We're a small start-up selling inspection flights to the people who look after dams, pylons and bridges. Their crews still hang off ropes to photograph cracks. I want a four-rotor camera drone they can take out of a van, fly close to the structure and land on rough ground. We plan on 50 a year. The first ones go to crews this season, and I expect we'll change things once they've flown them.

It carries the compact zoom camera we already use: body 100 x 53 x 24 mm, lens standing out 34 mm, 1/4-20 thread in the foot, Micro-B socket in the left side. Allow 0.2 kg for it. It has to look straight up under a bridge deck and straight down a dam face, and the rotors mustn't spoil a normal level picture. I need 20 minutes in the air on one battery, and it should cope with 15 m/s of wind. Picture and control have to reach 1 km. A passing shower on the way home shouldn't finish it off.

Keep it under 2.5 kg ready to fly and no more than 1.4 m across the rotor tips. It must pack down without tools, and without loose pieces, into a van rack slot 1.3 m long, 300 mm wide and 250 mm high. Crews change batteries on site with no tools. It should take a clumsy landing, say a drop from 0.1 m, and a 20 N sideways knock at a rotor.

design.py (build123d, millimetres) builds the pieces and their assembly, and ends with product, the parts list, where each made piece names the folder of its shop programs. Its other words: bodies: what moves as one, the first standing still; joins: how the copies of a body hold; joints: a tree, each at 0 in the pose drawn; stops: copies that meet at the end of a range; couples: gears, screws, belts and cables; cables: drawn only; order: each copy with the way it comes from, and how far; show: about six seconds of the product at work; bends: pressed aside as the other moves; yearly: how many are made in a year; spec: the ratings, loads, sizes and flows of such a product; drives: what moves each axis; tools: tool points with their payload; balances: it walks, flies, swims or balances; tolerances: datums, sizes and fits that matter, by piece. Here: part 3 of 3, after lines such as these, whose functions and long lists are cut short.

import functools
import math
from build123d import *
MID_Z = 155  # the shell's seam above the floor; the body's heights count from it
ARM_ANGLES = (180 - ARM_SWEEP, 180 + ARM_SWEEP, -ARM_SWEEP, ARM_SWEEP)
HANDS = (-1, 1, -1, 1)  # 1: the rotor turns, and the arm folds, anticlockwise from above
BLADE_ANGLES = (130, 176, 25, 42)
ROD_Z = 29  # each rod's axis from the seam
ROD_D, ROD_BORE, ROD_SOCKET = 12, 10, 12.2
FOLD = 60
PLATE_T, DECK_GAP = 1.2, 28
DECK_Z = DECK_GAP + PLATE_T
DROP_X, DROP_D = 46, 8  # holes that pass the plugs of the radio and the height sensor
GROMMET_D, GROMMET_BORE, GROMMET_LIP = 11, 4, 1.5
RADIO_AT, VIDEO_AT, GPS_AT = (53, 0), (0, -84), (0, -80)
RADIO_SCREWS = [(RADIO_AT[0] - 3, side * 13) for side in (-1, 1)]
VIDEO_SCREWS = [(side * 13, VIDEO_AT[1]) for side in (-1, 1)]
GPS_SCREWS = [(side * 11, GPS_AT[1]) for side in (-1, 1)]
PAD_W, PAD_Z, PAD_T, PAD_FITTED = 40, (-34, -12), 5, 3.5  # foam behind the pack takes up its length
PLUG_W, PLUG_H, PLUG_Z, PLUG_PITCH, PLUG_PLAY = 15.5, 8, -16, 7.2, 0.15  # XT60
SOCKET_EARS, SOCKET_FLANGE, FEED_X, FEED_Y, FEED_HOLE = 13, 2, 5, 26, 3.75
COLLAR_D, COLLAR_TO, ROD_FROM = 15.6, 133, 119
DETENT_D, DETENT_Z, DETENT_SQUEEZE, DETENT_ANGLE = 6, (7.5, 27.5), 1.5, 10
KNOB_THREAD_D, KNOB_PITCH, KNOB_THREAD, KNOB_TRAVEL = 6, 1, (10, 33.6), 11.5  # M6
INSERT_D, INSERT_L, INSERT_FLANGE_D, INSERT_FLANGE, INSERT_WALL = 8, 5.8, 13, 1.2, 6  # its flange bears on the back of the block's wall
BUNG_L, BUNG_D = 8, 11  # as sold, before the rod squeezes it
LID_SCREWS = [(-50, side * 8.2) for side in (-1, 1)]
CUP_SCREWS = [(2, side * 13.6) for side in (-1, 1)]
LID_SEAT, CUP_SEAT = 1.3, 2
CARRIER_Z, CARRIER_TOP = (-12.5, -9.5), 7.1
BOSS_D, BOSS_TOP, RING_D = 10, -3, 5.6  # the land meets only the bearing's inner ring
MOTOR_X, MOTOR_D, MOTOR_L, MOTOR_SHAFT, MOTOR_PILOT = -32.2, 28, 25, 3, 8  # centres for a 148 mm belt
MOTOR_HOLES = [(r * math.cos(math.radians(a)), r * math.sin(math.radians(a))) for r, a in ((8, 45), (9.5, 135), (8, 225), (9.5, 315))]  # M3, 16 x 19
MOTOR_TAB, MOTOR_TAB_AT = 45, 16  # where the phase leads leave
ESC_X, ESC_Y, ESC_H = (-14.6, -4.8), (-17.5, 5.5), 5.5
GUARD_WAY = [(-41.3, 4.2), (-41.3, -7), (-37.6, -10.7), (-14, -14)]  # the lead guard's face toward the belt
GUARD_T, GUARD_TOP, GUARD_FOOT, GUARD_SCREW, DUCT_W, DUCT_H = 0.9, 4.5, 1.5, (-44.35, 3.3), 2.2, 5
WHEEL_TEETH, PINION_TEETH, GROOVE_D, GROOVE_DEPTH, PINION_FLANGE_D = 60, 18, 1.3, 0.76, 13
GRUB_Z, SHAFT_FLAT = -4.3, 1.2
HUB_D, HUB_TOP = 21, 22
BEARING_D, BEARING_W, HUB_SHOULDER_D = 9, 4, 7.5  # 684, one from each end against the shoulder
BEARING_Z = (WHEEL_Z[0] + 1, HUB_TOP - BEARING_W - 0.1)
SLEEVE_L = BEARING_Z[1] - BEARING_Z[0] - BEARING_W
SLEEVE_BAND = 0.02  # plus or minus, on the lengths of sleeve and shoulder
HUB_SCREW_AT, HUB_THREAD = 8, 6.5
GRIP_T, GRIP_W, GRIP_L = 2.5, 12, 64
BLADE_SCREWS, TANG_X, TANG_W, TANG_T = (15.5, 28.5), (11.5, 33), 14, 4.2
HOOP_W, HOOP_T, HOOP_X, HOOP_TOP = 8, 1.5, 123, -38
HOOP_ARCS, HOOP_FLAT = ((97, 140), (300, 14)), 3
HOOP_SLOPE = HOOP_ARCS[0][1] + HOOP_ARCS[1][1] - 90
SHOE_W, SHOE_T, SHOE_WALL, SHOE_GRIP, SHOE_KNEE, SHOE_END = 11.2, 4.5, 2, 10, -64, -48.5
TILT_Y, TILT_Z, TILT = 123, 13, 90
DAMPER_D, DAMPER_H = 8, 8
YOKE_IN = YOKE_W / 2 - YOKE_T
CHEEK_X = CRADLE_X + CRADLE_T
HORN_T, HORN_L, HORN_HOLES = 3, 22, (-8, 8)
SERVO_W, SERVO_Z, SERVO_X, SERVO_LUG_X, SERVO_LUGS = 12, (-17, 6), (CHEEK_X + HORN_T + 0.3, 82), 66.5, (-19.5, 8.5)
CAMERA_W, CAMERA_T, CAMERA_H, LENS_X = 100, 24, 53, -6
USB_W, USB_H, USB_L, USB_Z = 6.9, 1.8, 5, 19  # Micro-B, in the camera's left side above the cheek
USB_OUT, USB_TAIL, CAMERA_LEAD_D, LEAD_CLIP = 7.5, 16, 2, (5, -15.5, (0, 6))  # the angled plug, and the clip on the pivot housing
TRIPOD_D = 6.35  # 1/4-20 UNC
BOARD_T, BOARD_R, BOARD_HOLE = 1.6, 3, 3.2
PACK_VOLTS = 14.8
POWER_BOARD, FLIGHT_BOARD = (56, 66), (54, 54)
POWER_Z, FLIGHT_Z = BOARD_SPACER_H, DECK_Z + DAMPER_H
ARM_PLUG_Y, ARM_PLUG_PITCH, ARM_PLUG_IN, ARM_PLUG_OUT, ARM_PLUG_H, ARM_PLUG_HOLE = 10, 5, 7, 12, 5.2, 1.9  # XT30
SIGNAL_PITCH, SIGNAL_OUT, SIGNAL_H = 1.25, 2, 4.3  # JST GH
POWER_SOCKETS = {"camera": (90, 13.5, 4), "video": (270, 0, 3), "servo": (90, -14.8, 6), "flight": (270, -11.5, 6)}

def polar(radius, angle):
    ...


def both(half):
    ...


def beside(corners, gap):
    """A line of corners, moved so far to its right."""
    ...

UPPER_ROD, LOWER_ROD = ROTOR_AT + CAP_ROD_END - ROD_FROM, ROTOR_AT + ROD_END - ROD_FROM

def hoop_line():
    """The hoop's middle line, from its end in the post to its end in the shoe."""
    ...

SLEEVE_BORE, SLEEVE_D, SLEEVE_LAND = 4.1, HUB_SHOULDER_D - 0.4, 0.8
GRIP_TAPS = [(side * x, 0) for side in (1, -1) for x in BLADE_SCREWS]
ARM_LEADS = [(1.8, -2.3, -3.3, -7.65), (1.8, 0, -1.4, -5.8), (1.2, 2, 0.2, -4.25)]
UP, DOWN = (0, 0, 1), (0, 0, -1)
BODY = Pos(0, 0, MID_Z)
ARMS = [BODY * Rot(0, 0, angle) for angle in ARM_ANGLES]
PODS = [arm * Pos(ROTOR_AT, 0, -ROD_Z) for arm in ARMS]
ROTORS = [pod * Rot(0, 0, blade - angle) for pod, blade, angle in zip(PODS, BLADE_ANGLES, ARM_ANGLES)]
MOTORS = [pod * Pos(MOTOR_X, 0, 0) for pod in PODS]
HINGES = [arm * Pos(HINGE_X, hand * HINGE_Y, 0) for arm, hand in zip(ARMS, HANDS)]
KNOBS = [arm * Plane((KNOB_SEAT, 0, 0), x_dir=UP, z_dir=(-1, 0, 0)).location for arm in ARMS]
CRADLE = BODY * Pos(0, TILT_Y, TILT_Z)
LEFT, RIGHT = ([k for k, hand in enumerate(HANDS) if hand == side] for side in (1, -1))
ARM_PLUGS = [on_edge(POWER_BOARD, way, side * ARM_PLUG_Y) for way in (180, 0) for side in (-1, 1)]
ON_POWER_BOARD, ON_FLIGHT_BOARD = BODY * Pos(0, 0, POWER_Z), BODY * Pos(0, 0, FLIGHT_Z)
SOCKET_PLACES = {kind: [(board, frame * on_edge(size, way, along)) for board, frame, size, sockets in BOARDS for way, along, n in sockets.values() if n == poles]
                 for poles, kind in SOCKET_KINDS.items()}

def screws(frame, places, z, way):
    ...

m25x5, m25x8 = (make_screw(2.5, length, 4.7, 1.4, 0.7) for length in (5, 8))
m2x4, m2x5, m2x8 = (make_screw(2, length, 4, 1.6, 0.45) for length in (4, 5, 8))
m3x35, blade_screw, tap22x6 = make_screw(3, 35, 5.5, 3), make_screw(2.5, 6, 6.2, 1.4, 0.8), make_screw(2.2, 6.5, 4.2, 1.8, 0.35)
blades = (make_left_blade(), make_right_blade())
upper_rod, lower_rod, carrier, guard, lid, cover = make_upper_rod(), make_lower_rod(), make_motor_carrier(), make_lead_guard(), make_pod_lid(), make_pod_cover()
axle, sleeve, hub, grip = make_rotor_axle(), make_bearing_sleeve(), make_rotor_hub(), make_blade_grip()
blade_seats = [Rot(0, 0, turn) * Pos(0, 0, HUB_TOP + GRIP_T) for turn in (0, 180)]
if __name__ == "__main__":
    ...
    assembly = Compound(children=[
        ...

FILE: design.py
        *[rotor * Pos(0, 0, HUB_TOP) * grip for rotor in ROTORS],  # Blade grip
        *[rotor * Pos(0, y, HUB_TOP + GRIP_T) * m25x8 for rotor in ROTORS for y in both(HUB_SCREW_AT)],  # Grip screw
        *[ROTORS[k] * seat * blades[0] for k in LEFT for seat in blade_seats],  # Left blade
        *[ROTORS[k] * seat * blades[1] for k in RIGHT for seat in blade_seats],  # Right blade
        *[place * blade_screw for rotor in ROTORS for place in screws(rotor, GRIP_TAPS, HUB_TOP + GRIP_T + TANG_T, UP)],  # Blade screw
        *[pod * lid for pod in PODS],  # Pod lid
        *[pod * cover for pod in PODS],  # Pod cover
        *[place * m2x5 for pod in PODS for place in screws(pod, LID_SCREWS, CARRIER_TOP + LID_SEAT, UP) + screws(pod, CUP_SCREWS, CARRIER_Z[0] - CUP_SEAT, DOWN)],  # Pod screw
    ])


# ---------------------------------------------------------------- Product

def world(frame, *point):
    return [round(v, 2) for v in (frame * Pos(*point)).position]


def heading(frame, *way):
    return [round(v, 4) for v in (frame * Pos(*way)).position - frame.position]


def copies(name, first, last=None):
    return [f"{name}-{n}" for n in range(first, (last or first) + 1)]


def share(name, k, each=1):
    """The copies of a piece that belong to arm k, counted from 0."""
    return copies(name, k * each + 1, (k + 1) * each)


def handed(name, k, each=1):
    side, arms = ("Left", LEFT) if k in LEFT else ("Right", RIGHT)
    return share(f"{side} {name}", arms.index(k), each)


def lead(d, finish, corners):
    """A cable through (body, point) corners, bent to three diameters or to the radius that follows the point."""
    points = [Vector(corner[1]) for corner in corners]
    ways = [(b - a).normalized() for a, b in zip(points, points[1:])]
    through = [(corners[0][0], points[0], ways[0])]
    for (body, _, *radius), point, into, out in zip(corners[1:], points[1:], ways, ways[1:]):
        reach = (radius[0] if radius else 3.08 * d) * math.tan(math.radians(into.get_angle(out)) / 2)
        through += [(body, point - into * reach, into), (body, point + out * reach, out)] if reach > 0.2 else [(body, point, into)]
    through.append((corners[-1][0], points[-1], ways[-1]))
    return {"d": d, "finish": finish, "through": [[body, [round(v, 2) for v in point], [round(v, 3) for v in way]] for body, point, way in through]}


def in_frame(*corners):
    return [("frame", world(BODY, *corner[:3]), *corner[3:]) for corner in corners]


PLUG_LEVEL, POWER_LEVEL, SIGNAL_LEVEL = POWER_Z + BOARD_T + ARM_PLUG_H / 2, POWER_Z + BOARD_T + 2, FLIGHT_Z + BOARD_T + 2
POWER_MOUTH, SIGNAL_MOUTH = POWER_BOARD[1] / 2 + SIGNAL_OUT, FLIGHT_BOARD[0] / 2 + SIGNAL_OUT


def arm_leads(k):
    """Supply pair and signal lead: a loop in the side bay, through the hinge, the bung and the lower rod, and along the guard's duct.
    They are threaded from the root, plugs trailing, and soldered to the speed controller's pads. Then the three phases, flat under the carrier."""
    body, quarter = f"arm {k + 1}", polar(1, ARM_ANGLES[k])
    bay = lambda x, y, z: ("frame", world(BODY, math.copysign(x, quarter.X), math.copysign(y, quarter.Y), z))
    root = lambda owner, x, z: (owner, world(ARMS[k], x, 0, z - ROD_Z))
    pod = lambda x, y, z, *bend: (body, world(PODS[k], x, y, z), *bend)
    duct = beside(GUARD_WAY, GUARD_T + DUCT_W / 2)
    mouth, pins = POWER_BOARD[0] / 2 + ARM_PLUG_OUT, [ARM_PLUG_Y + y for y in both(ARM_PLUG_PITCH / 2)]
    starts = [[(mouth, y, PLUG_LEVEL), (drop, y, PLUG_LEVEL)] for y, drop in zip(pins, (72.5, 69))] + [[(SIGNAL_MOUTH, 11, SIGNAL_LEVEL), (44, 11, SIGNAL_LEVEL), (65, 23, 12)]]
    finishes = ["red plastic", "black plastic"][::HANDS[k]] + ["white plastic"]
    leads = []
    for n, ((d, in_bung, at_mouth, in_duct), start, finish) in enumerate(zip(ARM_LEADS, starts, finishes)):
        leads.append(lead(d, finish, [
            *[bay(*corner) for corner in start], bay(*start[-1][:2], in_bung - ROD_Z), root("frame", 87, in_bung), root(body, ROD_FROM, in_bung), root(body, ROD_FROM + BUNG_L + 1, in_bung),
            pod(duct[0].X, 0, at_mouth), *[pod(p.X, p.Y, in_duct) for p in duct[1:3]], pod(ESC_X[0] - 2 + 2.3 * n, duct[3].Y, in_duct), pod(ESC_X[0] + 1.6 + 2.9 * n, duct[3].Y, CARRIER_Z[0])]))
    level, half_turn = CARRIER_Z[0] - 2.2, (90 + MOTOR_TAB) / 4
    centre = Vector(MOTOR_X, 0) + polar(MOTOR_TAB_AT, MOTOR_TAB) + polar(7.6, MOTOR_TAB - 90)
    for r, finish in ((5.6, "blue plastic"), (7.6, "red plastic"), (9.6, "black plastic")):
        corners = [centre + polar(r / polar(1, half_turn).X, n * half_turn) for n in (3, 1)]
        leads.append(lead(1.8, finish, [pod(*tuple(centre + polar(r, 90 + MOTOR_TAB))[:2], level), *[pod(p.X, p.Y, level, r - 0.1) for p in corners], pod(centre.X + r, ESC_Y[1], level)]))
    return leads


def nose_way(side, socket):
    """From the power board's front edge, through the nose bracket's tube, to the inside of the yoke."""
    x = -POWER_SOCKETS[socket][1]
    return [(x, POWER_MOUTH, POWER_LEVEL), (x, 40.2, POWER_LEVEL), (2 * side, 43.5, TILT_Z), (2 * side, 72, TILT_Z), (32 * side, 61.8, TILT_Z)]


SERVO_WAY = [*nose_way(1, "servo"), (80.5, 61.8, TILT_Z - 7, 42), (80.5, TILT_Y - SERVO_W / 2, TILT_Z - 7)]


def camera_lead():
    """Along the yoke, up through the clip, and in a slack loop to the plug, which tilts with the camera."""
    x, y, plug_x, loop_y = LEAD_CLIP[0] - YOKE_IN, TILT_Y + LEAD_CLIP[1], -(CAMERA_W + USB_OUT) / 2, TILT_Y - 46
    fixed = in_frame(*nose_way(-1, "camera"), (x, 61.8, TILT_Z - 7, 37), (x, y, TILT_Z - 7), (x, y, TILT_Z + USB_Z), (x, loop_y, TILT_Z + USB_Z, 11), (plug_x, loop_y, TILT_Z + USB_Z, 11))
    return lead(CAMERA_LEAD_D, "black plastic", fixed + [("camera", world(CRADLE, plug_x, -USB_TAIL, USB_Z))])


def put(names, way=None, travel=40):
    return {"put": names, "from": list(way), "travel": travel} if way else {"put": names}


def group(name, steps, way=None, travel=60):
    return [{"group": name, "steps": steps}, put([f"@{name}"], way, travel)]


def corner_steps(k):
    """The insert goes in from behind, and is drawn home by its thread."""
    behind = [round(v, 2) for v in polar(-2 * INSERT_L, ARM_ANGLES[k])]
    steps = [put(handed("corner block", k)), {"put": share("Knob insert", k), "path": [behind, [0, 0, -60]]}, put(share("Detent cord", k, 2), UP)]
    return group(f"corner {k + 1}", steps, heading(ARMS[k], 1, 0, 0))


def arm_steps(k):
    one = lambda name, each=1: share(name, k, each)
    out, inward, across = heading(ARMS[k], 1, 0, 0), heading(ARMS[k], -1, 0, 0), heading(ARMS[k], 0, 1, 0)
    inner, outer, bushes, clips = one("Rotor inner ring", 2), one("Rotor outer ring", 2), one("Hinge bush", 2), one("Pin clip", 2)
    hub = [put(one("Rotor hub")), put([inner[0], outer[0]], DOWN), put(one("Bearing sleeve"), UP), put([inner[1], outer[1]], UP)]
    post = [put(handed("post", k)), put(bushes[:1], DOWN), put(bushes[1:], UP)]
    hoop = [put(one("Hoop shoe")), put(one("Landing hoop"), heading(ARMS[k], -polar(1, HOOP_SLOPE).X, 0, -polar(1, HOOP_SLOPE).Y), SHOE_GRIP + 2)]
    arm = [put(one("Motor carrier")), put(one("Lower rod"), inward), put(one("Lead bung"), inward), put(one("Lead guard"), UP), put(one("Guard screw"), UP),
           put(one("Speed controller"), DOWN), put(one("Motor stator") + one("Motor bell"), DOWN), put(one("Motor screw", 4), UP),
           put(one("Motor pulley"), UP), put(one("Grub screw"), across, 20), *group(f"hub {k + 1}", hub, UP),
           # An endless belt, looped over both pulleys with the motor slid in on its loose screws. Once the axle is in, the motor is drawn out
           # until 1 N bends a span by 0.5 mm, and a straight key tightens the screws beside the belt
           {"put": one("Belt"), "in_place": "wound"},
           put(one("Rotor axle"), UP, 60), put(one("Axle nut"), DOWN), put(one("Pod lid"), UP, 70), put(one("Pod screw", 4)[:2], UP),
           # The blades are balanced on their grip before it goes on the hub
           *group(f"blades {k + 1}", [put(one("Blade grip")), put(handed("blade", k, 2), UP), put(one("Blade screw", 4), UP)], UP), put(one("Grip screw", 2), UP),
           *group(f"upper rod {k + 1}", [put(one("Tip cap")), put(one("Upper rod"), inward)], UP), put(one("Cap screw"), out, 15), *group(f"post {k + 1}", post, inward),
           *group(f"hoop {k + 1}", hoop, DOWN), put(one("Foot screw"), out, 15), put(one("Hoop screw", 2), DOWN, 15),
           put(one("Pod cover"), DOWN, 50), put(one("Pod screw", 4)[2:], DOWN)]
    return [*group(f"arm {k + 1}", arm, out), put(one("Hinge pin"), UP, 100), put(clips, out, 8),
            put(one("Knob washer"), out, 15), put(one("Lock knob"), out, 45), put(one("Knob clip"), DOWN, 20)]


# Each socket with its plug, its board and its place
CONNECTORS = [(f"{kind} socket-{n}", f"{kind} plug-{n}", board, place)
              for kind, places in (("Arm", [("Power board-1", ON_POWER_BOARD * place) for place in ARM_PLUGS]), *SOCKET_PLACES.items())
              for n, (board, place) in enumerate(places, 1)]

def plug_in(plug, place):
    """The plugs that face the nose come through the nose bracket's tube."""
    way, (x, _, z) = heading(place, 1, 0, 0), world(place, 0, 0, SIGNAL_H / 2)
    return {"put": [plug], "path": [[0, 3.5, 0], [-x, 0, round(MID_Z + TILT_Z - z, 2)], [0, 45, 0], [0, 0, 80]]} if way[1] > 0.5 else put([plug], way, 7)


def board_group(name):
    return group(name.lower(), [put([f"{name}-1"]), put([socket for socket, _, board, _ in CONNECTORS if board == f"{name}-1"], UP)], UP)


def arm_bodies(k):
    one = lambda *names, each=1: [copy for name in names for copy in share(name, k, each)]
    return {f"arm {k + 1}": handed("post", k) + one("Upper rod", "Lower rod", "Lead bung", "Tip cap", "Cap screw", "Landing hoop", "Hoop shoe", "Foot screw", "Motor carrier", "Motor stator",
                                                    "Belt", "Lead guard", "Guard screw", "Speed controller", "Rotor axle", "Axle nut", "Bearing sleeve", "Pod lid", "Pod cover")
            + one("Hinge bush", "Hoop screw", "Rotor inner ring", each=2) + one("Motor screw", "Pod screw", each=4),
            f"knob {k + 1}": one("Lock knob", "Knob washer", "Knob clip"),
            f"rotor {k + 1}": one("Rotor hub", "Blade grip") + one("Rotor outer ring", "Grip screw", each=2) + handed("blade", k, 2) + one("Blade screw", each=4),
            f"motor {k + 1}": one("Motor bell", "Motor pulley", "Grub screw")}


UNLOCKED = -360 * KNOB_TRAVEL / KNOB_PITCH


def arm_joints(k):
    n, spin = k + 1, [0, 0, HANDS[k]]
    # Spread, the knob clamps the post to the block, with one detent as a second catch; folded, the other detent holds twice the arm's weight
    return [{"name": f"fold {n}", "type": "hinge", "on": "frame", "moves": f"arm {n}", "at": world(HINGES[k], 0, 0, 0), "axis": spin, "range": [0, FOLD],
             "after": {f"lock {n}": UNLOCKED}, "holds_by": handed("post", k) + handed("corner block", k)},
            {"name": f"lock {n}", "type": "screw", "on": "frame", "moves": f"knob {n}", "at": world(KNOBS[k], 0, 0, 0), "axis": heading(KNOBS[k], 0, 0, 1),
             "pitch": KNOB_PITCH, "range": [UNLOCKED, 0]},
            {"name": f"rotor {n}", "type": "hinge", "on": f"arm {n}", "moves": f"rotor {n}", "at": world(PODS[k], 0, 0, 0), "axis": spin},
            {"name": f"motor {n}", "type": "hinge", "on": f"arm {n}", "moves": f"motor {n}", "at": world(MOTORS[k], 0, 0, 0), "axis": spin}]


def arm_joins(k):
    n, post = k + 1, handed("post", k)[0]
    return [[f"Knob insert-{n}", handed("corner block", k)[0], "press"],  # knurled
            *[[bush, post, "press"] for bush in share("Hinge bush", k, 2)],
            *[[cord, handed("corner block", k)[0], "press"] for cord in share("Detent cord", k, 2)], [f"Lead bung-{n}", f"Lower rod-{n}", "press"],
            [f"Upper rod-{n}", post, "glue"], [f"Lower rod-{n}", post, "glue"], [f"Upper rod-{n}", f"Tip cap-{n}", "glue"], [f"Landing hoop-{n}", f"Hoop shoe-{n}", "glue"],
            [f"Lower rod-{n}", f"Motor carrier-{n}", "glue"],  # epoxy with 0.1 mm glass beads, over the cut end too: with the anodising it keeps the fibres off the metal
            [f"Speed controller-{n}", f"Motor carrier-{n}", "glue"],  # heat-conducting tape
            *[[ring, f"Rotor hub-{n}", "press"] for ring in share("Rotor outer ring", k, 2)]]


def thread(d, pitch, start, end, male=False):
    return {"male": male, "d": d, "pitch": pitch, "from": list(start), "to": list(end)}


def tapped(d, pitch, places, z):
    return [thread(d, pitch, (x, y, z[0]), (x, y, z[1])) for x, y in places]


def made(name, material, finish, **more):
    return {name: {"folder": name.lower().replace(" ", "_"), "material": material, "finish": finish, **more}}


def bought(name, what, finish=None, **more):
    return {name: {"bought": what, **({"finish": finish} if finish else {}), **more}}


def close_length(radius, datum, face):
    """The tolerance between two ring faces of a turned piece, at these heights."""
    return {"general": "ISO 2768-mK", "datums": [[radius, 0, datum]], "features": [{"at": [radius, 0, face], "place": SLEEVE_BAND}]}


def each_rotor(turn):
    return {f"rotor {k + 1}": turn(k) for k in range(4)}


YELLOW, SILVER, BLACK, DARK_STEEL = "#f2c500 paint", "#c3c6cf paint", "#17181a plastic", "blackened steel"
MOTOR = "brushless outrunner motor 2212, 820 rpm/V, 14.8 V 150 W"
SERVO = "metal-geared servo 23 x 12, 250:1, 5 V, 0.45 N m"
FOUR = range(4)
ALONG_ARM = [HANDS[k] * ((ARM_ANGLES[k] - BLADE_ANGLES[k] + 90) % 180 - 90) for k in FOUR]

product = {
    "name": "Folding four-rotor inspection drone",
    "yearly": 50,
    "balances": True,
    "pieces": {
        **made("Upper shell", "PA12", YELLOW), **made("Lower shell", "PA12", YELLOW),
        **made("Spine cover", "PA12", SILVER), **made("Battery drawer", "PA12", SILVER),
        **made("Lower plate", "aluminium 7075-T6", "black paint"), **made("Upper plate", "aluminium 7075-T6", "black paint"),
        **made("Left corner block", "PA12", BLACK), **made("Right corner block", "PA12", BLACK),
        **made("Nose bracket", "PA12", BLACK), **made("Battery bay", "PA12", BLACK),
        **made("Frame spacer", "aluminium 6061-T6", "aluminium"), **made("Board spacer", "aluminium 6061-T6", "aluminium"),
        **made("Power board", "FR4", "green plastic"), **made("Flight board", "FR4", "green plastic"),
        **made("Left post", "PA12", BLACK), **made("Right post", "PA12", BLACK),
        **made("Hinge pin", "stainless steel 303", "stainless steel"), **made("Hinge bush", "acetal (POM)", BLACK),
        **made("Lock knob", "aluminium 6061-T6", "black paint", threads=[thread(KNOB_THREAD_D, KNOB_PITCH, (0, 0, KNOB_THREAD[1]), (0, 0, KNOB_THREAD[0]), True)]),
        **made("Tip cap", "PA12", BLACK), **made("Hoop shoe", "PA12", BLACK), **made("Lead guard", "PA12", BLACK),
        **made("Motor carrier", "aluminium 6061-T6", "aluminium"), **made("Pod lid", "PA12", BLACK), **made("Pod cover", "PA12", BLACK),
        **made("Rotor axle", "stainless steel 303", "stainless steel"), **made("Bearing sleeve", "aluminium 6061-T6", "aluminium"),
        **made("Rotor hub", "aluminium 6061-T6", "aluminium"), **made("Blade grip", "aluminium 7075-T6", "black paint"),
        **made("Left blade", "PA6-GF30", "#3b4050 plastic"), **made("Right blade", "PA6-GF30", "#3b4050 plastic"),
        **made("Camera yoke", "aluminium 5052-H32", "#55585e paint"), **made("Camera cradle", "aluminium 5052-H32", "black paint"),
        **made("Servo housing", "PA12", BLACK), **made("Pivot housing", "PA12", BLACK), **made("Tilt pivot", "stainless steel 303", "stainless steel"),
        **bought("Upper rod", f"carbon fibre tube {ROD_D} x {ROD_BORE} x {UPPER_ROD:g}", BLACK, material="carbon fibre", grams=15.2),
        **bought("Lower rod", f"carbon fibre tube {ROD_D} x {ROD_BORE} x {LOWER_ROD:g}", BLACK, material="carbon fibre", grams=13),
        **bought("Landing hoop", f"pultruded glass fibre strip {HOOP_W} x {HOOP_T} x {hoop_line().length:.0f}", BLACK, material="glass fibre", grams=7.9),
        **bought("Motor stator", MOTOR, "copper", grams=29, threads=tapped(3, 0.5, MOTOR_HOLES, (0, -4))), **bought("Motor bell", MOTOR, DARK_STEEL, grams=20),
        **bought("Motor pulley", "timing pulley 2GT 18 teeth, 6 mm, bore 3", "aluminium", grams=3.4, threads=[thread(3, 0.5, (0, PINION_FLANGE_D / 2, GRUB_Z), (0, MOTOR_SHAFT / 2, GRUB_Z))]),
        **bought("Belt", "timing belt 148-2GT-6", "black rubber", material="rubber", grams=1.2),
        **bought("Speed controller", "brushless speed controller 20 A, 14.8 V", "#8c1d1d plastic", grams=5),
        **bought("Rotor inner ring", "BEARING 684"), **bought("Rotor outer ring", "BEARING 684"),
        **bought("Tilt inner ring", "BEARING 686"), **bought("Tilt outer ring", "BEARING 686"),
        **bought("Battery", "high-energy lithium polymer pack 4S 14.8 V 6.5 Ah 40 A with protection, thermistor and XT60 plug", "#2a3f7a plastic", grams=450),
        **bought("Battery pad", f"self-adhesive foam pad {PAD_W} x {PAD_Z[1] - PAD_Z[0]} x {PAD_T}", "black rubber", material="foam", grams=0.4),
        **bought("Battery socket", "XT60 panel socket 60 A", "yellow plastic", grams=5),
        **bought("Arm socket", "XT30 board socket 15 A", "yellow plastic", grams=1.5), **bought("Arm plug", "XT30 plug 15 A", "yellow plastic", grams=1),
        **bought("Throttle socket", "JST GH board socket, 2 poles", "white plastic", grams=0.1), **bought("Throttle plug", "JST GH plug, 2 poles", "white plastic", grams=0.1),
        **bought("Video socket", "JST GH board socket, 3 poles", "white plastic", grams=0.2), **bought("Video plug", "JST GH plug, 3 poles", "white plastic", grams=0.1),
        **bought("Signal socket", "JST GH board socket, 4 poles", "white plastic", grams=0.2), **bought("Signal plug", "JST GH plug, 4 poles", "white plastic", grams=0.1),
        **bought("Link socket", "JST GH board socket, 6 poles", "white plastic", grams=0.3), **bought("Link plug", "JST GH plug, 6 poles", "white plastic", grams=0.1),
        **bought("Camera plug", "angled USB Micro-B plug, for supply, shutter and video", BLACK, grams=2),
        **bought("Control radio", "radio modem 868 MHz 5 V with aerial", "#24489c plastic", grams=9, threads=tapped(2.5, 0.45, [(x - RADIO_AT[0], y) for x, y in RADIO_SCREWS], (0, -5))),
        **bought("Video transmitter", "video transmitter 5.8 GHz 12 V 2 W with aerial", "aluminium", grams=12, threads=tapped(2.5, 0.45, [(x, 0) for x, y in VIDEO_SCREWS], (0, 5))),
        **bought("Satellite receiver", "GNSS receiver with patch aerial and compass, 5 V", "#cdb89a plastic", grams=14, threads=tapped(2.5, 0.45, [(x, 0) for x, y in GPS_SCREWS], (0, 4.5))),
        **bought("Height sensor", "ultrasonic range sensor 5 V, 6.35 m", BLACK, grams=5),
        **bought("Damper", "rubber bobbin mount 8 x 8, M3 both ends", "black rubber", material="rubber", grams=1, threads=tapped(3, 0.5, [(0, 0)], (0, 3.6)) + tapped(3, 0.5, [(0, 0)], (DAMPER_H, DAMPER_H - 3.6))),
        **bought("Detent cord", f"rubber cord {DETENT_D} x {DETENT_Z[1] - DETENT_Z[0]:g}, NBR 80 Shore A", "black rubber", material="rubber NBR", grams=0.7),
        **bought("Lead bung", f"cable seal insert {BUNG_D} x {BUNG_L}, three holes", "black rubber", material="silicone", grams=0.7),
        **bought("Grommet", f"split rubber grommet {GROMMET_BORE} x {DROP_D} for {PLATE_T} mm sheet", "black rubber", material="rubber", grams=0.3),
        **bought("Servo case", SERVO, BLACK, grams=13),
        **bought("Servo horn", SERVO, "aluminium", grams=2, threads=[thread(2, 0.4, (CHEEK_X, y, 0), (CHEEK_X + HORN_T, y, 0)) for y in HORN_HOLES]),
        **bought("Camera", "compact zoom camera 12 MP with video output, 5 V", "#202126 plastic", grams=150, threads=tapped(TRIPOD_D, 1.27, [(LENS_X, 0)], (0, 7))),
        **bought("Tripod screw", "camera screw 1/4-20 x 7", DARK_STEEL, grams=4, threads=[thread(TRIPOD_D, 1.27, (0, 0, 0), (0, 0, -7), True)]),
        **bought("Knob insert", "flanged knurled insert M6, 8 x 7, flange 13", "brass", material="brass C360", grams=2.1,
                 threads=tapped(KNOB_THREAD_D, KNOB_PITCH, [(0, 0)], (INSERT_L, -INSERT_FLANGE))),
        **bought("Knob washer", "disc spring DIN 2093 18 x 6.2 x 0.8, 980 N flat", DARK_STEEL, material="spring steel", grams=1.4),
        **bought("Pin clip", "DIN6799 3.2", DARK_STEEL), **bought("Knob clip", "DIN6799 4", DARK_STEEL), **bought("Keeper clip", "DIN6799 12", DARK_STEEL),
        **bought("Frame bolt", "ISO4762 M3x35"), **bought("Frame nut", "ISO10511 M3"), **bought("Axle nut", "ISO10511 M4"), **bought("Pivot nut", "ISO4035 M6x0.75"),
        **bought("Spacer screw", "ISO7380 M3x6"), **bought("Board screw", "ISO7380 M3x5"), **bought("Stack screw", "ISO7380 M3x4"),
        **bought("Damper screw", "ISO7380 M3x6", DARK_STEEL), **bought("Motor screw", "ISO7380 M3x6"),
        **bought("Module screw", "ISO7380 M2.5x5"), **bought("Hoop screw", "ISO7380 M2.5x8"), **bought("Guard screw", "ISO7045 M2x4"),
        **bought("Blade screw", "flanged button screw M2.5 x 6", DARK_STEEL, grams=0.4, threads=[thread(2.5, 0.45, (0, 0, 0), (0, 0, -6), True)]),
        **bought("Grip screw", "ISO7380 M2.5x8", DARK_STEEL), **bought("Cap screw", "ISO7045 M2x8", DARK_STEEL), **bought("Grub screw", "ISO4026 M3x4"),
        **bought("Pod screw", "ISO7045 M2x5", DARK_STEEL), **bought("Horn screw", "ISO7045 M2x5", DARK_STEEL),
        **bought("Bay screw", "TAPPING 2.9x9.5"), **bought("Yoke screw", "TAPPING 2.9x9.5", DARK_STEEL), **bought("Shell screw", "TAPPING 2.9x13"),
        **bought("Socket screw", "TAPPING 2.2x6.5"), **bought("Spine screw", "TAPPING 2.2x6.5"), **bought("Servo screw", "TAPPING 2.2x6.5"), **bought("Foot screw", "ISO4026 M3x5", DARK_STEEL),
    },
    "bodies": {
        "frame": ["Lower plate-1"],
        **{name: members for k in FOUR for name, members in arm_bodies(k).items()},
        "camera": ["Camera cradle-1", "Camera-1", "Camera plug-1", "Tripod screw-1", "Servo horn-1", *copies("Horn screw", 1, 2), "Tilt pivot-1", "Pivot nut-1", "Tilt inner ring-1"],
    },
    "joins": [
        *[join for k in FOUR for join in arm_joins(k)],
        *[[socket, board, "solder"] for socket, _, board, _ in CONNECTORS],
        *[[plug, socket, "press"] for socket, plug, _, _ in CONNECTORS], ["Camera plug-1", "Camera-1", "press"],  # pushed home by hand; the GH latches are left out
        ["Tilt outer ring-1", "Pivot housing-1", "press"], ["Tilt inner ring-1", "Tilt pivot-1", "press"], ["Battery pad-1", "Battery drawer-1", "glue"],
        ["Battery drawer-1", "Lower plate-1", "snap"],  # it slides out to the rear when its button is pressed
    ],
    "joints": [
        *[joint for k in FOUR for joint in arm_joints(k)],
        {"name": "tilt", "type": "hinge", "on": "frame", "moves": "camera", "at": world(CRADLE, 0, 0, 0), "axis": [1, 0, 0], "range": [-TILT, TILT]},
    ],
    "stops": [{"joint": f"fold {k + 1}", "at": at, "between": handed("post", k) + handed("corner block", k)} for k in FOUR for at in (0, FOLD)]
    + [{"joint": f"lock {n}", "at": UNLOCKED, "between": [f"Knob clip-{n}", f"Knob insert-{n}"]} for n in range(1, 5)],
    "bends": [[cord, *handed("post", k)] for k in FOUR for cord in share("Detent cord", k, 2)],
    "couples": [{"follows": f"motor {n}", "drive": f"rotor {n}", "between": [f"Motor pulley-{n}", f"Rotor hub-{n}"], "belt": f"Belt-{n}"} for n in range(1, 5)],
    "drives": [
        *[{"joint": f"rotor {n}", "by": [f"Motor stator-{n}", f"Motor bell-{n}"], "rated": 0.2, "peak": 0.28, "speed": 17400} for n in range(1, 5)],
        {"joint": "tilt", "by": ["Servo case-1", "Servo horn-1"], "rated": 0.3, "peak": 0.45, "speed": 60},
    ],
    "tools": [{"on": "Camera cradle-1", "at": world(CRADLE, 0, 0, 0), "payload_kg": 0.2}],
    # Sleeve and shoulder match within the bearings' end play, so that the axle nut clamps the inner rings and not the balls
    "tolerances": {
        "Bearing sleeve": close_length((SLEEVE_BORE + RING_D) / 4, 0, SLEEVE_L),
        "Rotor hub": close_length(HUB_SHOULDER_D / 2 + 0.1, BEARING_Z[1], BEARING_Z[0] + BEARING_W),
    },
    # Rails
    #   14.8 V: the pack, through its XT60 (the main isolator) and two 12 AWG leads to the power board; 14 A in hover, 37 A at most
    #   Flight 5 V, 0.4 A: its own 1 A fuse and converter on the power board, to the flight board by the six-core link
    #   3.3 V 0.2 A: regulator on the flight board, for processor, gyroscopes, accelerometers and barometer
    #   Payload 5 V, 2.1 A at most, and 12 V 0.2 A: a converter and a regulator behind a 2 A fuse; a short there leaves the flight rail up
    # Loads
    #   Motors 1 to 4, 9 A at most: three phase leads from the speed controller in each pod; 18 AWG pair from its XT30, screened throttle lead from its two-pole socket on the flight board.
    #     They have no fuse, which would drop the aircraft; each speed controller limits its own current
    #   Control radio, satellite receiver and height sensor (flight 5 V): one lead each from the flight board
    #   Tilt servo (1.2 A stalled, on two pairs of poles), camera (0.9 A) and video transmitter (12 V, the only three-pole plug): one lead each from the power board
    #   Stop: the ground station's motor cut, or the loss of the flight board's signal, stops all four speed controllers. There are no brakes, encoders or fans
    "cables": [
        *[lead(3.5, finish, in_frame((x, FEED_Y, PLUG_Z + PLUG_H / 2 + 4), (x, FEED_Y, POWER_Z))) for x, finish in zip(both(FEED_X), ("black plastic", "red plastic"))],
        *[cable for k in FOUR for cable in arm_leads(k)],
        lead(2.4, "grey plastic", in_frame((-11.5, -POWER_MOUTH, POWER_LEVEL), (-11.5, -43, POWER_LEVEL), (-11.5, -43, SIGNAL_LEVEL), (-11.5, -SIGNAL_MOUTH, SIGNAL_LEVEL))),
        lead(2, "grey plastic", in_frame((SIGNAL_MOUTH, 0, SIGNAL_LEVEL), (DROP_X, 0, SIGNAL_LEVEL), (DROP_X, 0, -PLATE_T))),
        lead(2, "grey plastic", in_frame((-SIGNAL_MOUTH, 0, SIGNAL_LEVEL), (-DROP_X, 0, SIGNAL_LEVEL), (-DROP_X, 0, -DECK_Z))),
        lead(2, "grey plastic", in_frame((0, -POWER_MOUTH, POWER_LEVEL), (0, -44, POWER_LEVEL), (0, -60, 3.5), (0, VIDEO_AT[1] + 10, 3.5))),
        lead(2, "grey plastic", in_frame((11.5, -SIGNAL_MOUTH, SIGNAL_LEVEL), (11.5, -42, SIGNAL_LEVEL), (9, -55, DECK_Z + 3), (9, GPS_AT[1] + 14, DECK_Z + 3))),
        *[lead(0.8, finish, in_frame(*[(x - 0.8 * n, y, z + 0.9 * n, *bend) for x, y, z, *bend in SERVO_WAY])) for n, finish in ((-1, "black plastic"), (0, "red plastic"), (1, "white plastic"))],
        camera_lead(),
    ],
    "order": [
        put(["Lower plate-1"]),
        put(copies("Board spacer", 1, 4) + copies("Frame spacer", 1, 6) + ["Video transmitter-1"], UP), put(copies("Frame spacer", 7, 8) + ["Control radio-1"], DOWN),
        put(copies("Stack screw", 1, 4) + copies("Spacer screw", 1, 6) + copies("Module screw", 3, 4), DOWN), put(copies("Spacer screw", 7, 8) + copies("Module screw", 1, 2), UP),
        *group("bay", [put(["Battery bay-1"]), put(["Battery socket-1"], (0, 1, 0)), put(copies("Socket screw", 1, 2), (0, 1, 0))], DOWN), put(copies("Bay screw", 1, 4), UP),
        put(["Height sensor-1"], DOWN), put(copies("Spacer screw", 15, 16), DOWN), put(["Grommet-1"], UP),
        *board_group("Power board"), put(copies("Board screw", 1, 4), UP),
        *[step for k in FOUR for step in corner_steps(k)],
        *group("nose", [put(["Nose bracket-1"]), put(copies("Damper", 5, 8), (0, 1, 0)), put(copies("Damper screw", 1, 4), (0, -1, 0))], UP),
        *group("deck", [put(["Upper plate-1"]), put(copies("Damper", 1, 4) + ["Satellite receiver-1"], UP), put(copies("Stack screw", 5, 8) + copies("Module screw", 5, 6), DOWN)], UP),
        put(copies("Frame bolt", 1, 10) + copies("Spacer screw", 9, 14), UP, 60), put(copies("Frame nut", 1, 10), DOWN),
        *board_group("Flight board"), put(copies("Board screw", 5, 8), UP),
        put(["Camera yoke-1"], (0, 1, 0)), put(["Keeper clip-1"], UP), put(copies("Damper screw", 5, 8), (0, 1, 0)),
        *group("camera", [
            put(["Servo housing-1"]), put(["Servo case-1", "Servo horn-1"], (-1, 0, 0)), put(copies("Servo screw", 1, 2), (-1, 0, 0)),
            put(["Camera cradle-1"], (-1, 0, 0)), put(copies("Horn screw", 1, 2), (-1, 0, 0), 20), put(["Tilt pivot-1"], (-1, 0, 0)), put(["Pivot nut-1"], (1, 0, 0), 20),
            *group("pivot", [put(["Pivot housing-1"]), put(["Tilt inner ring-1", "Tilt outer ring-1"], (1, 0, 0))], (-1, 0, 0)),
            put(["Camera-1"], UP, 70), put(["Tripod screw-1"], DOWN)], (0, 1, 0)),
        put(copies("Yoke screw", 1, 2), (1, 0, 0), 20), put(copies("Yoke screw", 3, 4), (-1, 0, 0), 20), put(["Camera plug-1"], (-1, 0, 0), 10),
        *[step for k in FOUR for step in arm_steps(k)],
        # Every lead is plugged in on the open frame; the shells then close round the arms and the yoke
        *[plug_in(plug, place) for _, plug, _, place in CONNECTORS],
        put(["Lower shell-1"], DOWN, 70), put(["Upper shell-1"], UP, 70), put(copies("Shell screw", 1, 4), DOWN, 60),
        put(["Spine cover-1"], UP, 60), put(copies("Spine screw", 1, 2), UP),
        *group("battery", [put(["Battery drawer-1"]), put(["Battery pad-1"], (0, 1, 0), 10), put(["Battery-1"], UP)], (0, -1, 0), 170),
    ],
    "show": [
        {"move": each_rotor(lambda k: 720), "seconds": 1, "steady": True},
        {"move": {**each_rotor(lambda k: 1800), "tilt": -TILT}, "seconds": 1.2, "steady": True},
        {"move": {**each_rotor(lambda k: 3240), "tilt": TILT}, "seconds": 1.6, "steady": True},
        {"move": {**each_rotor(lambda k: 3960 + ALONG_ARM[k]), "tilt": 0}, "seconds": 1},
        {"move": {f"lock {k + 1}": UNLOCKED for k in FOUR}, "seconds": 0.7},
        {"move": {f"fold {k + 1}": FOLD for k in FOUR}, "seconds": 1.2},
    ],
    "spec": {"grams": 2340, "volts": PACK_VOLTS, "watts": 207, "run_hours": 0.33,  # the flying mass with pack and a 0.2 kg camera; power in hover, with camera and radios
             "loads": [{"on": "Motor carrier-4", "newtons": 20, "way": heading(ARMS[3], 0, 1, 0)},  # a knock on a pod
                       {"on": "Landing hoop-1", "newtons": 80, "way": [0, 0, 1], "at": world(ARMS[0], HOOP_X + HOOP_ARCS[0][0], 0, -MID_Z)},  # a drop from 0.1 m
                       *[{"on": f"Rotor hub-{n}", "newtons": 10, "way": [0, 0, 1]} for n in (1, 2)]]},  # full thrust; the right side mirrors the left
}
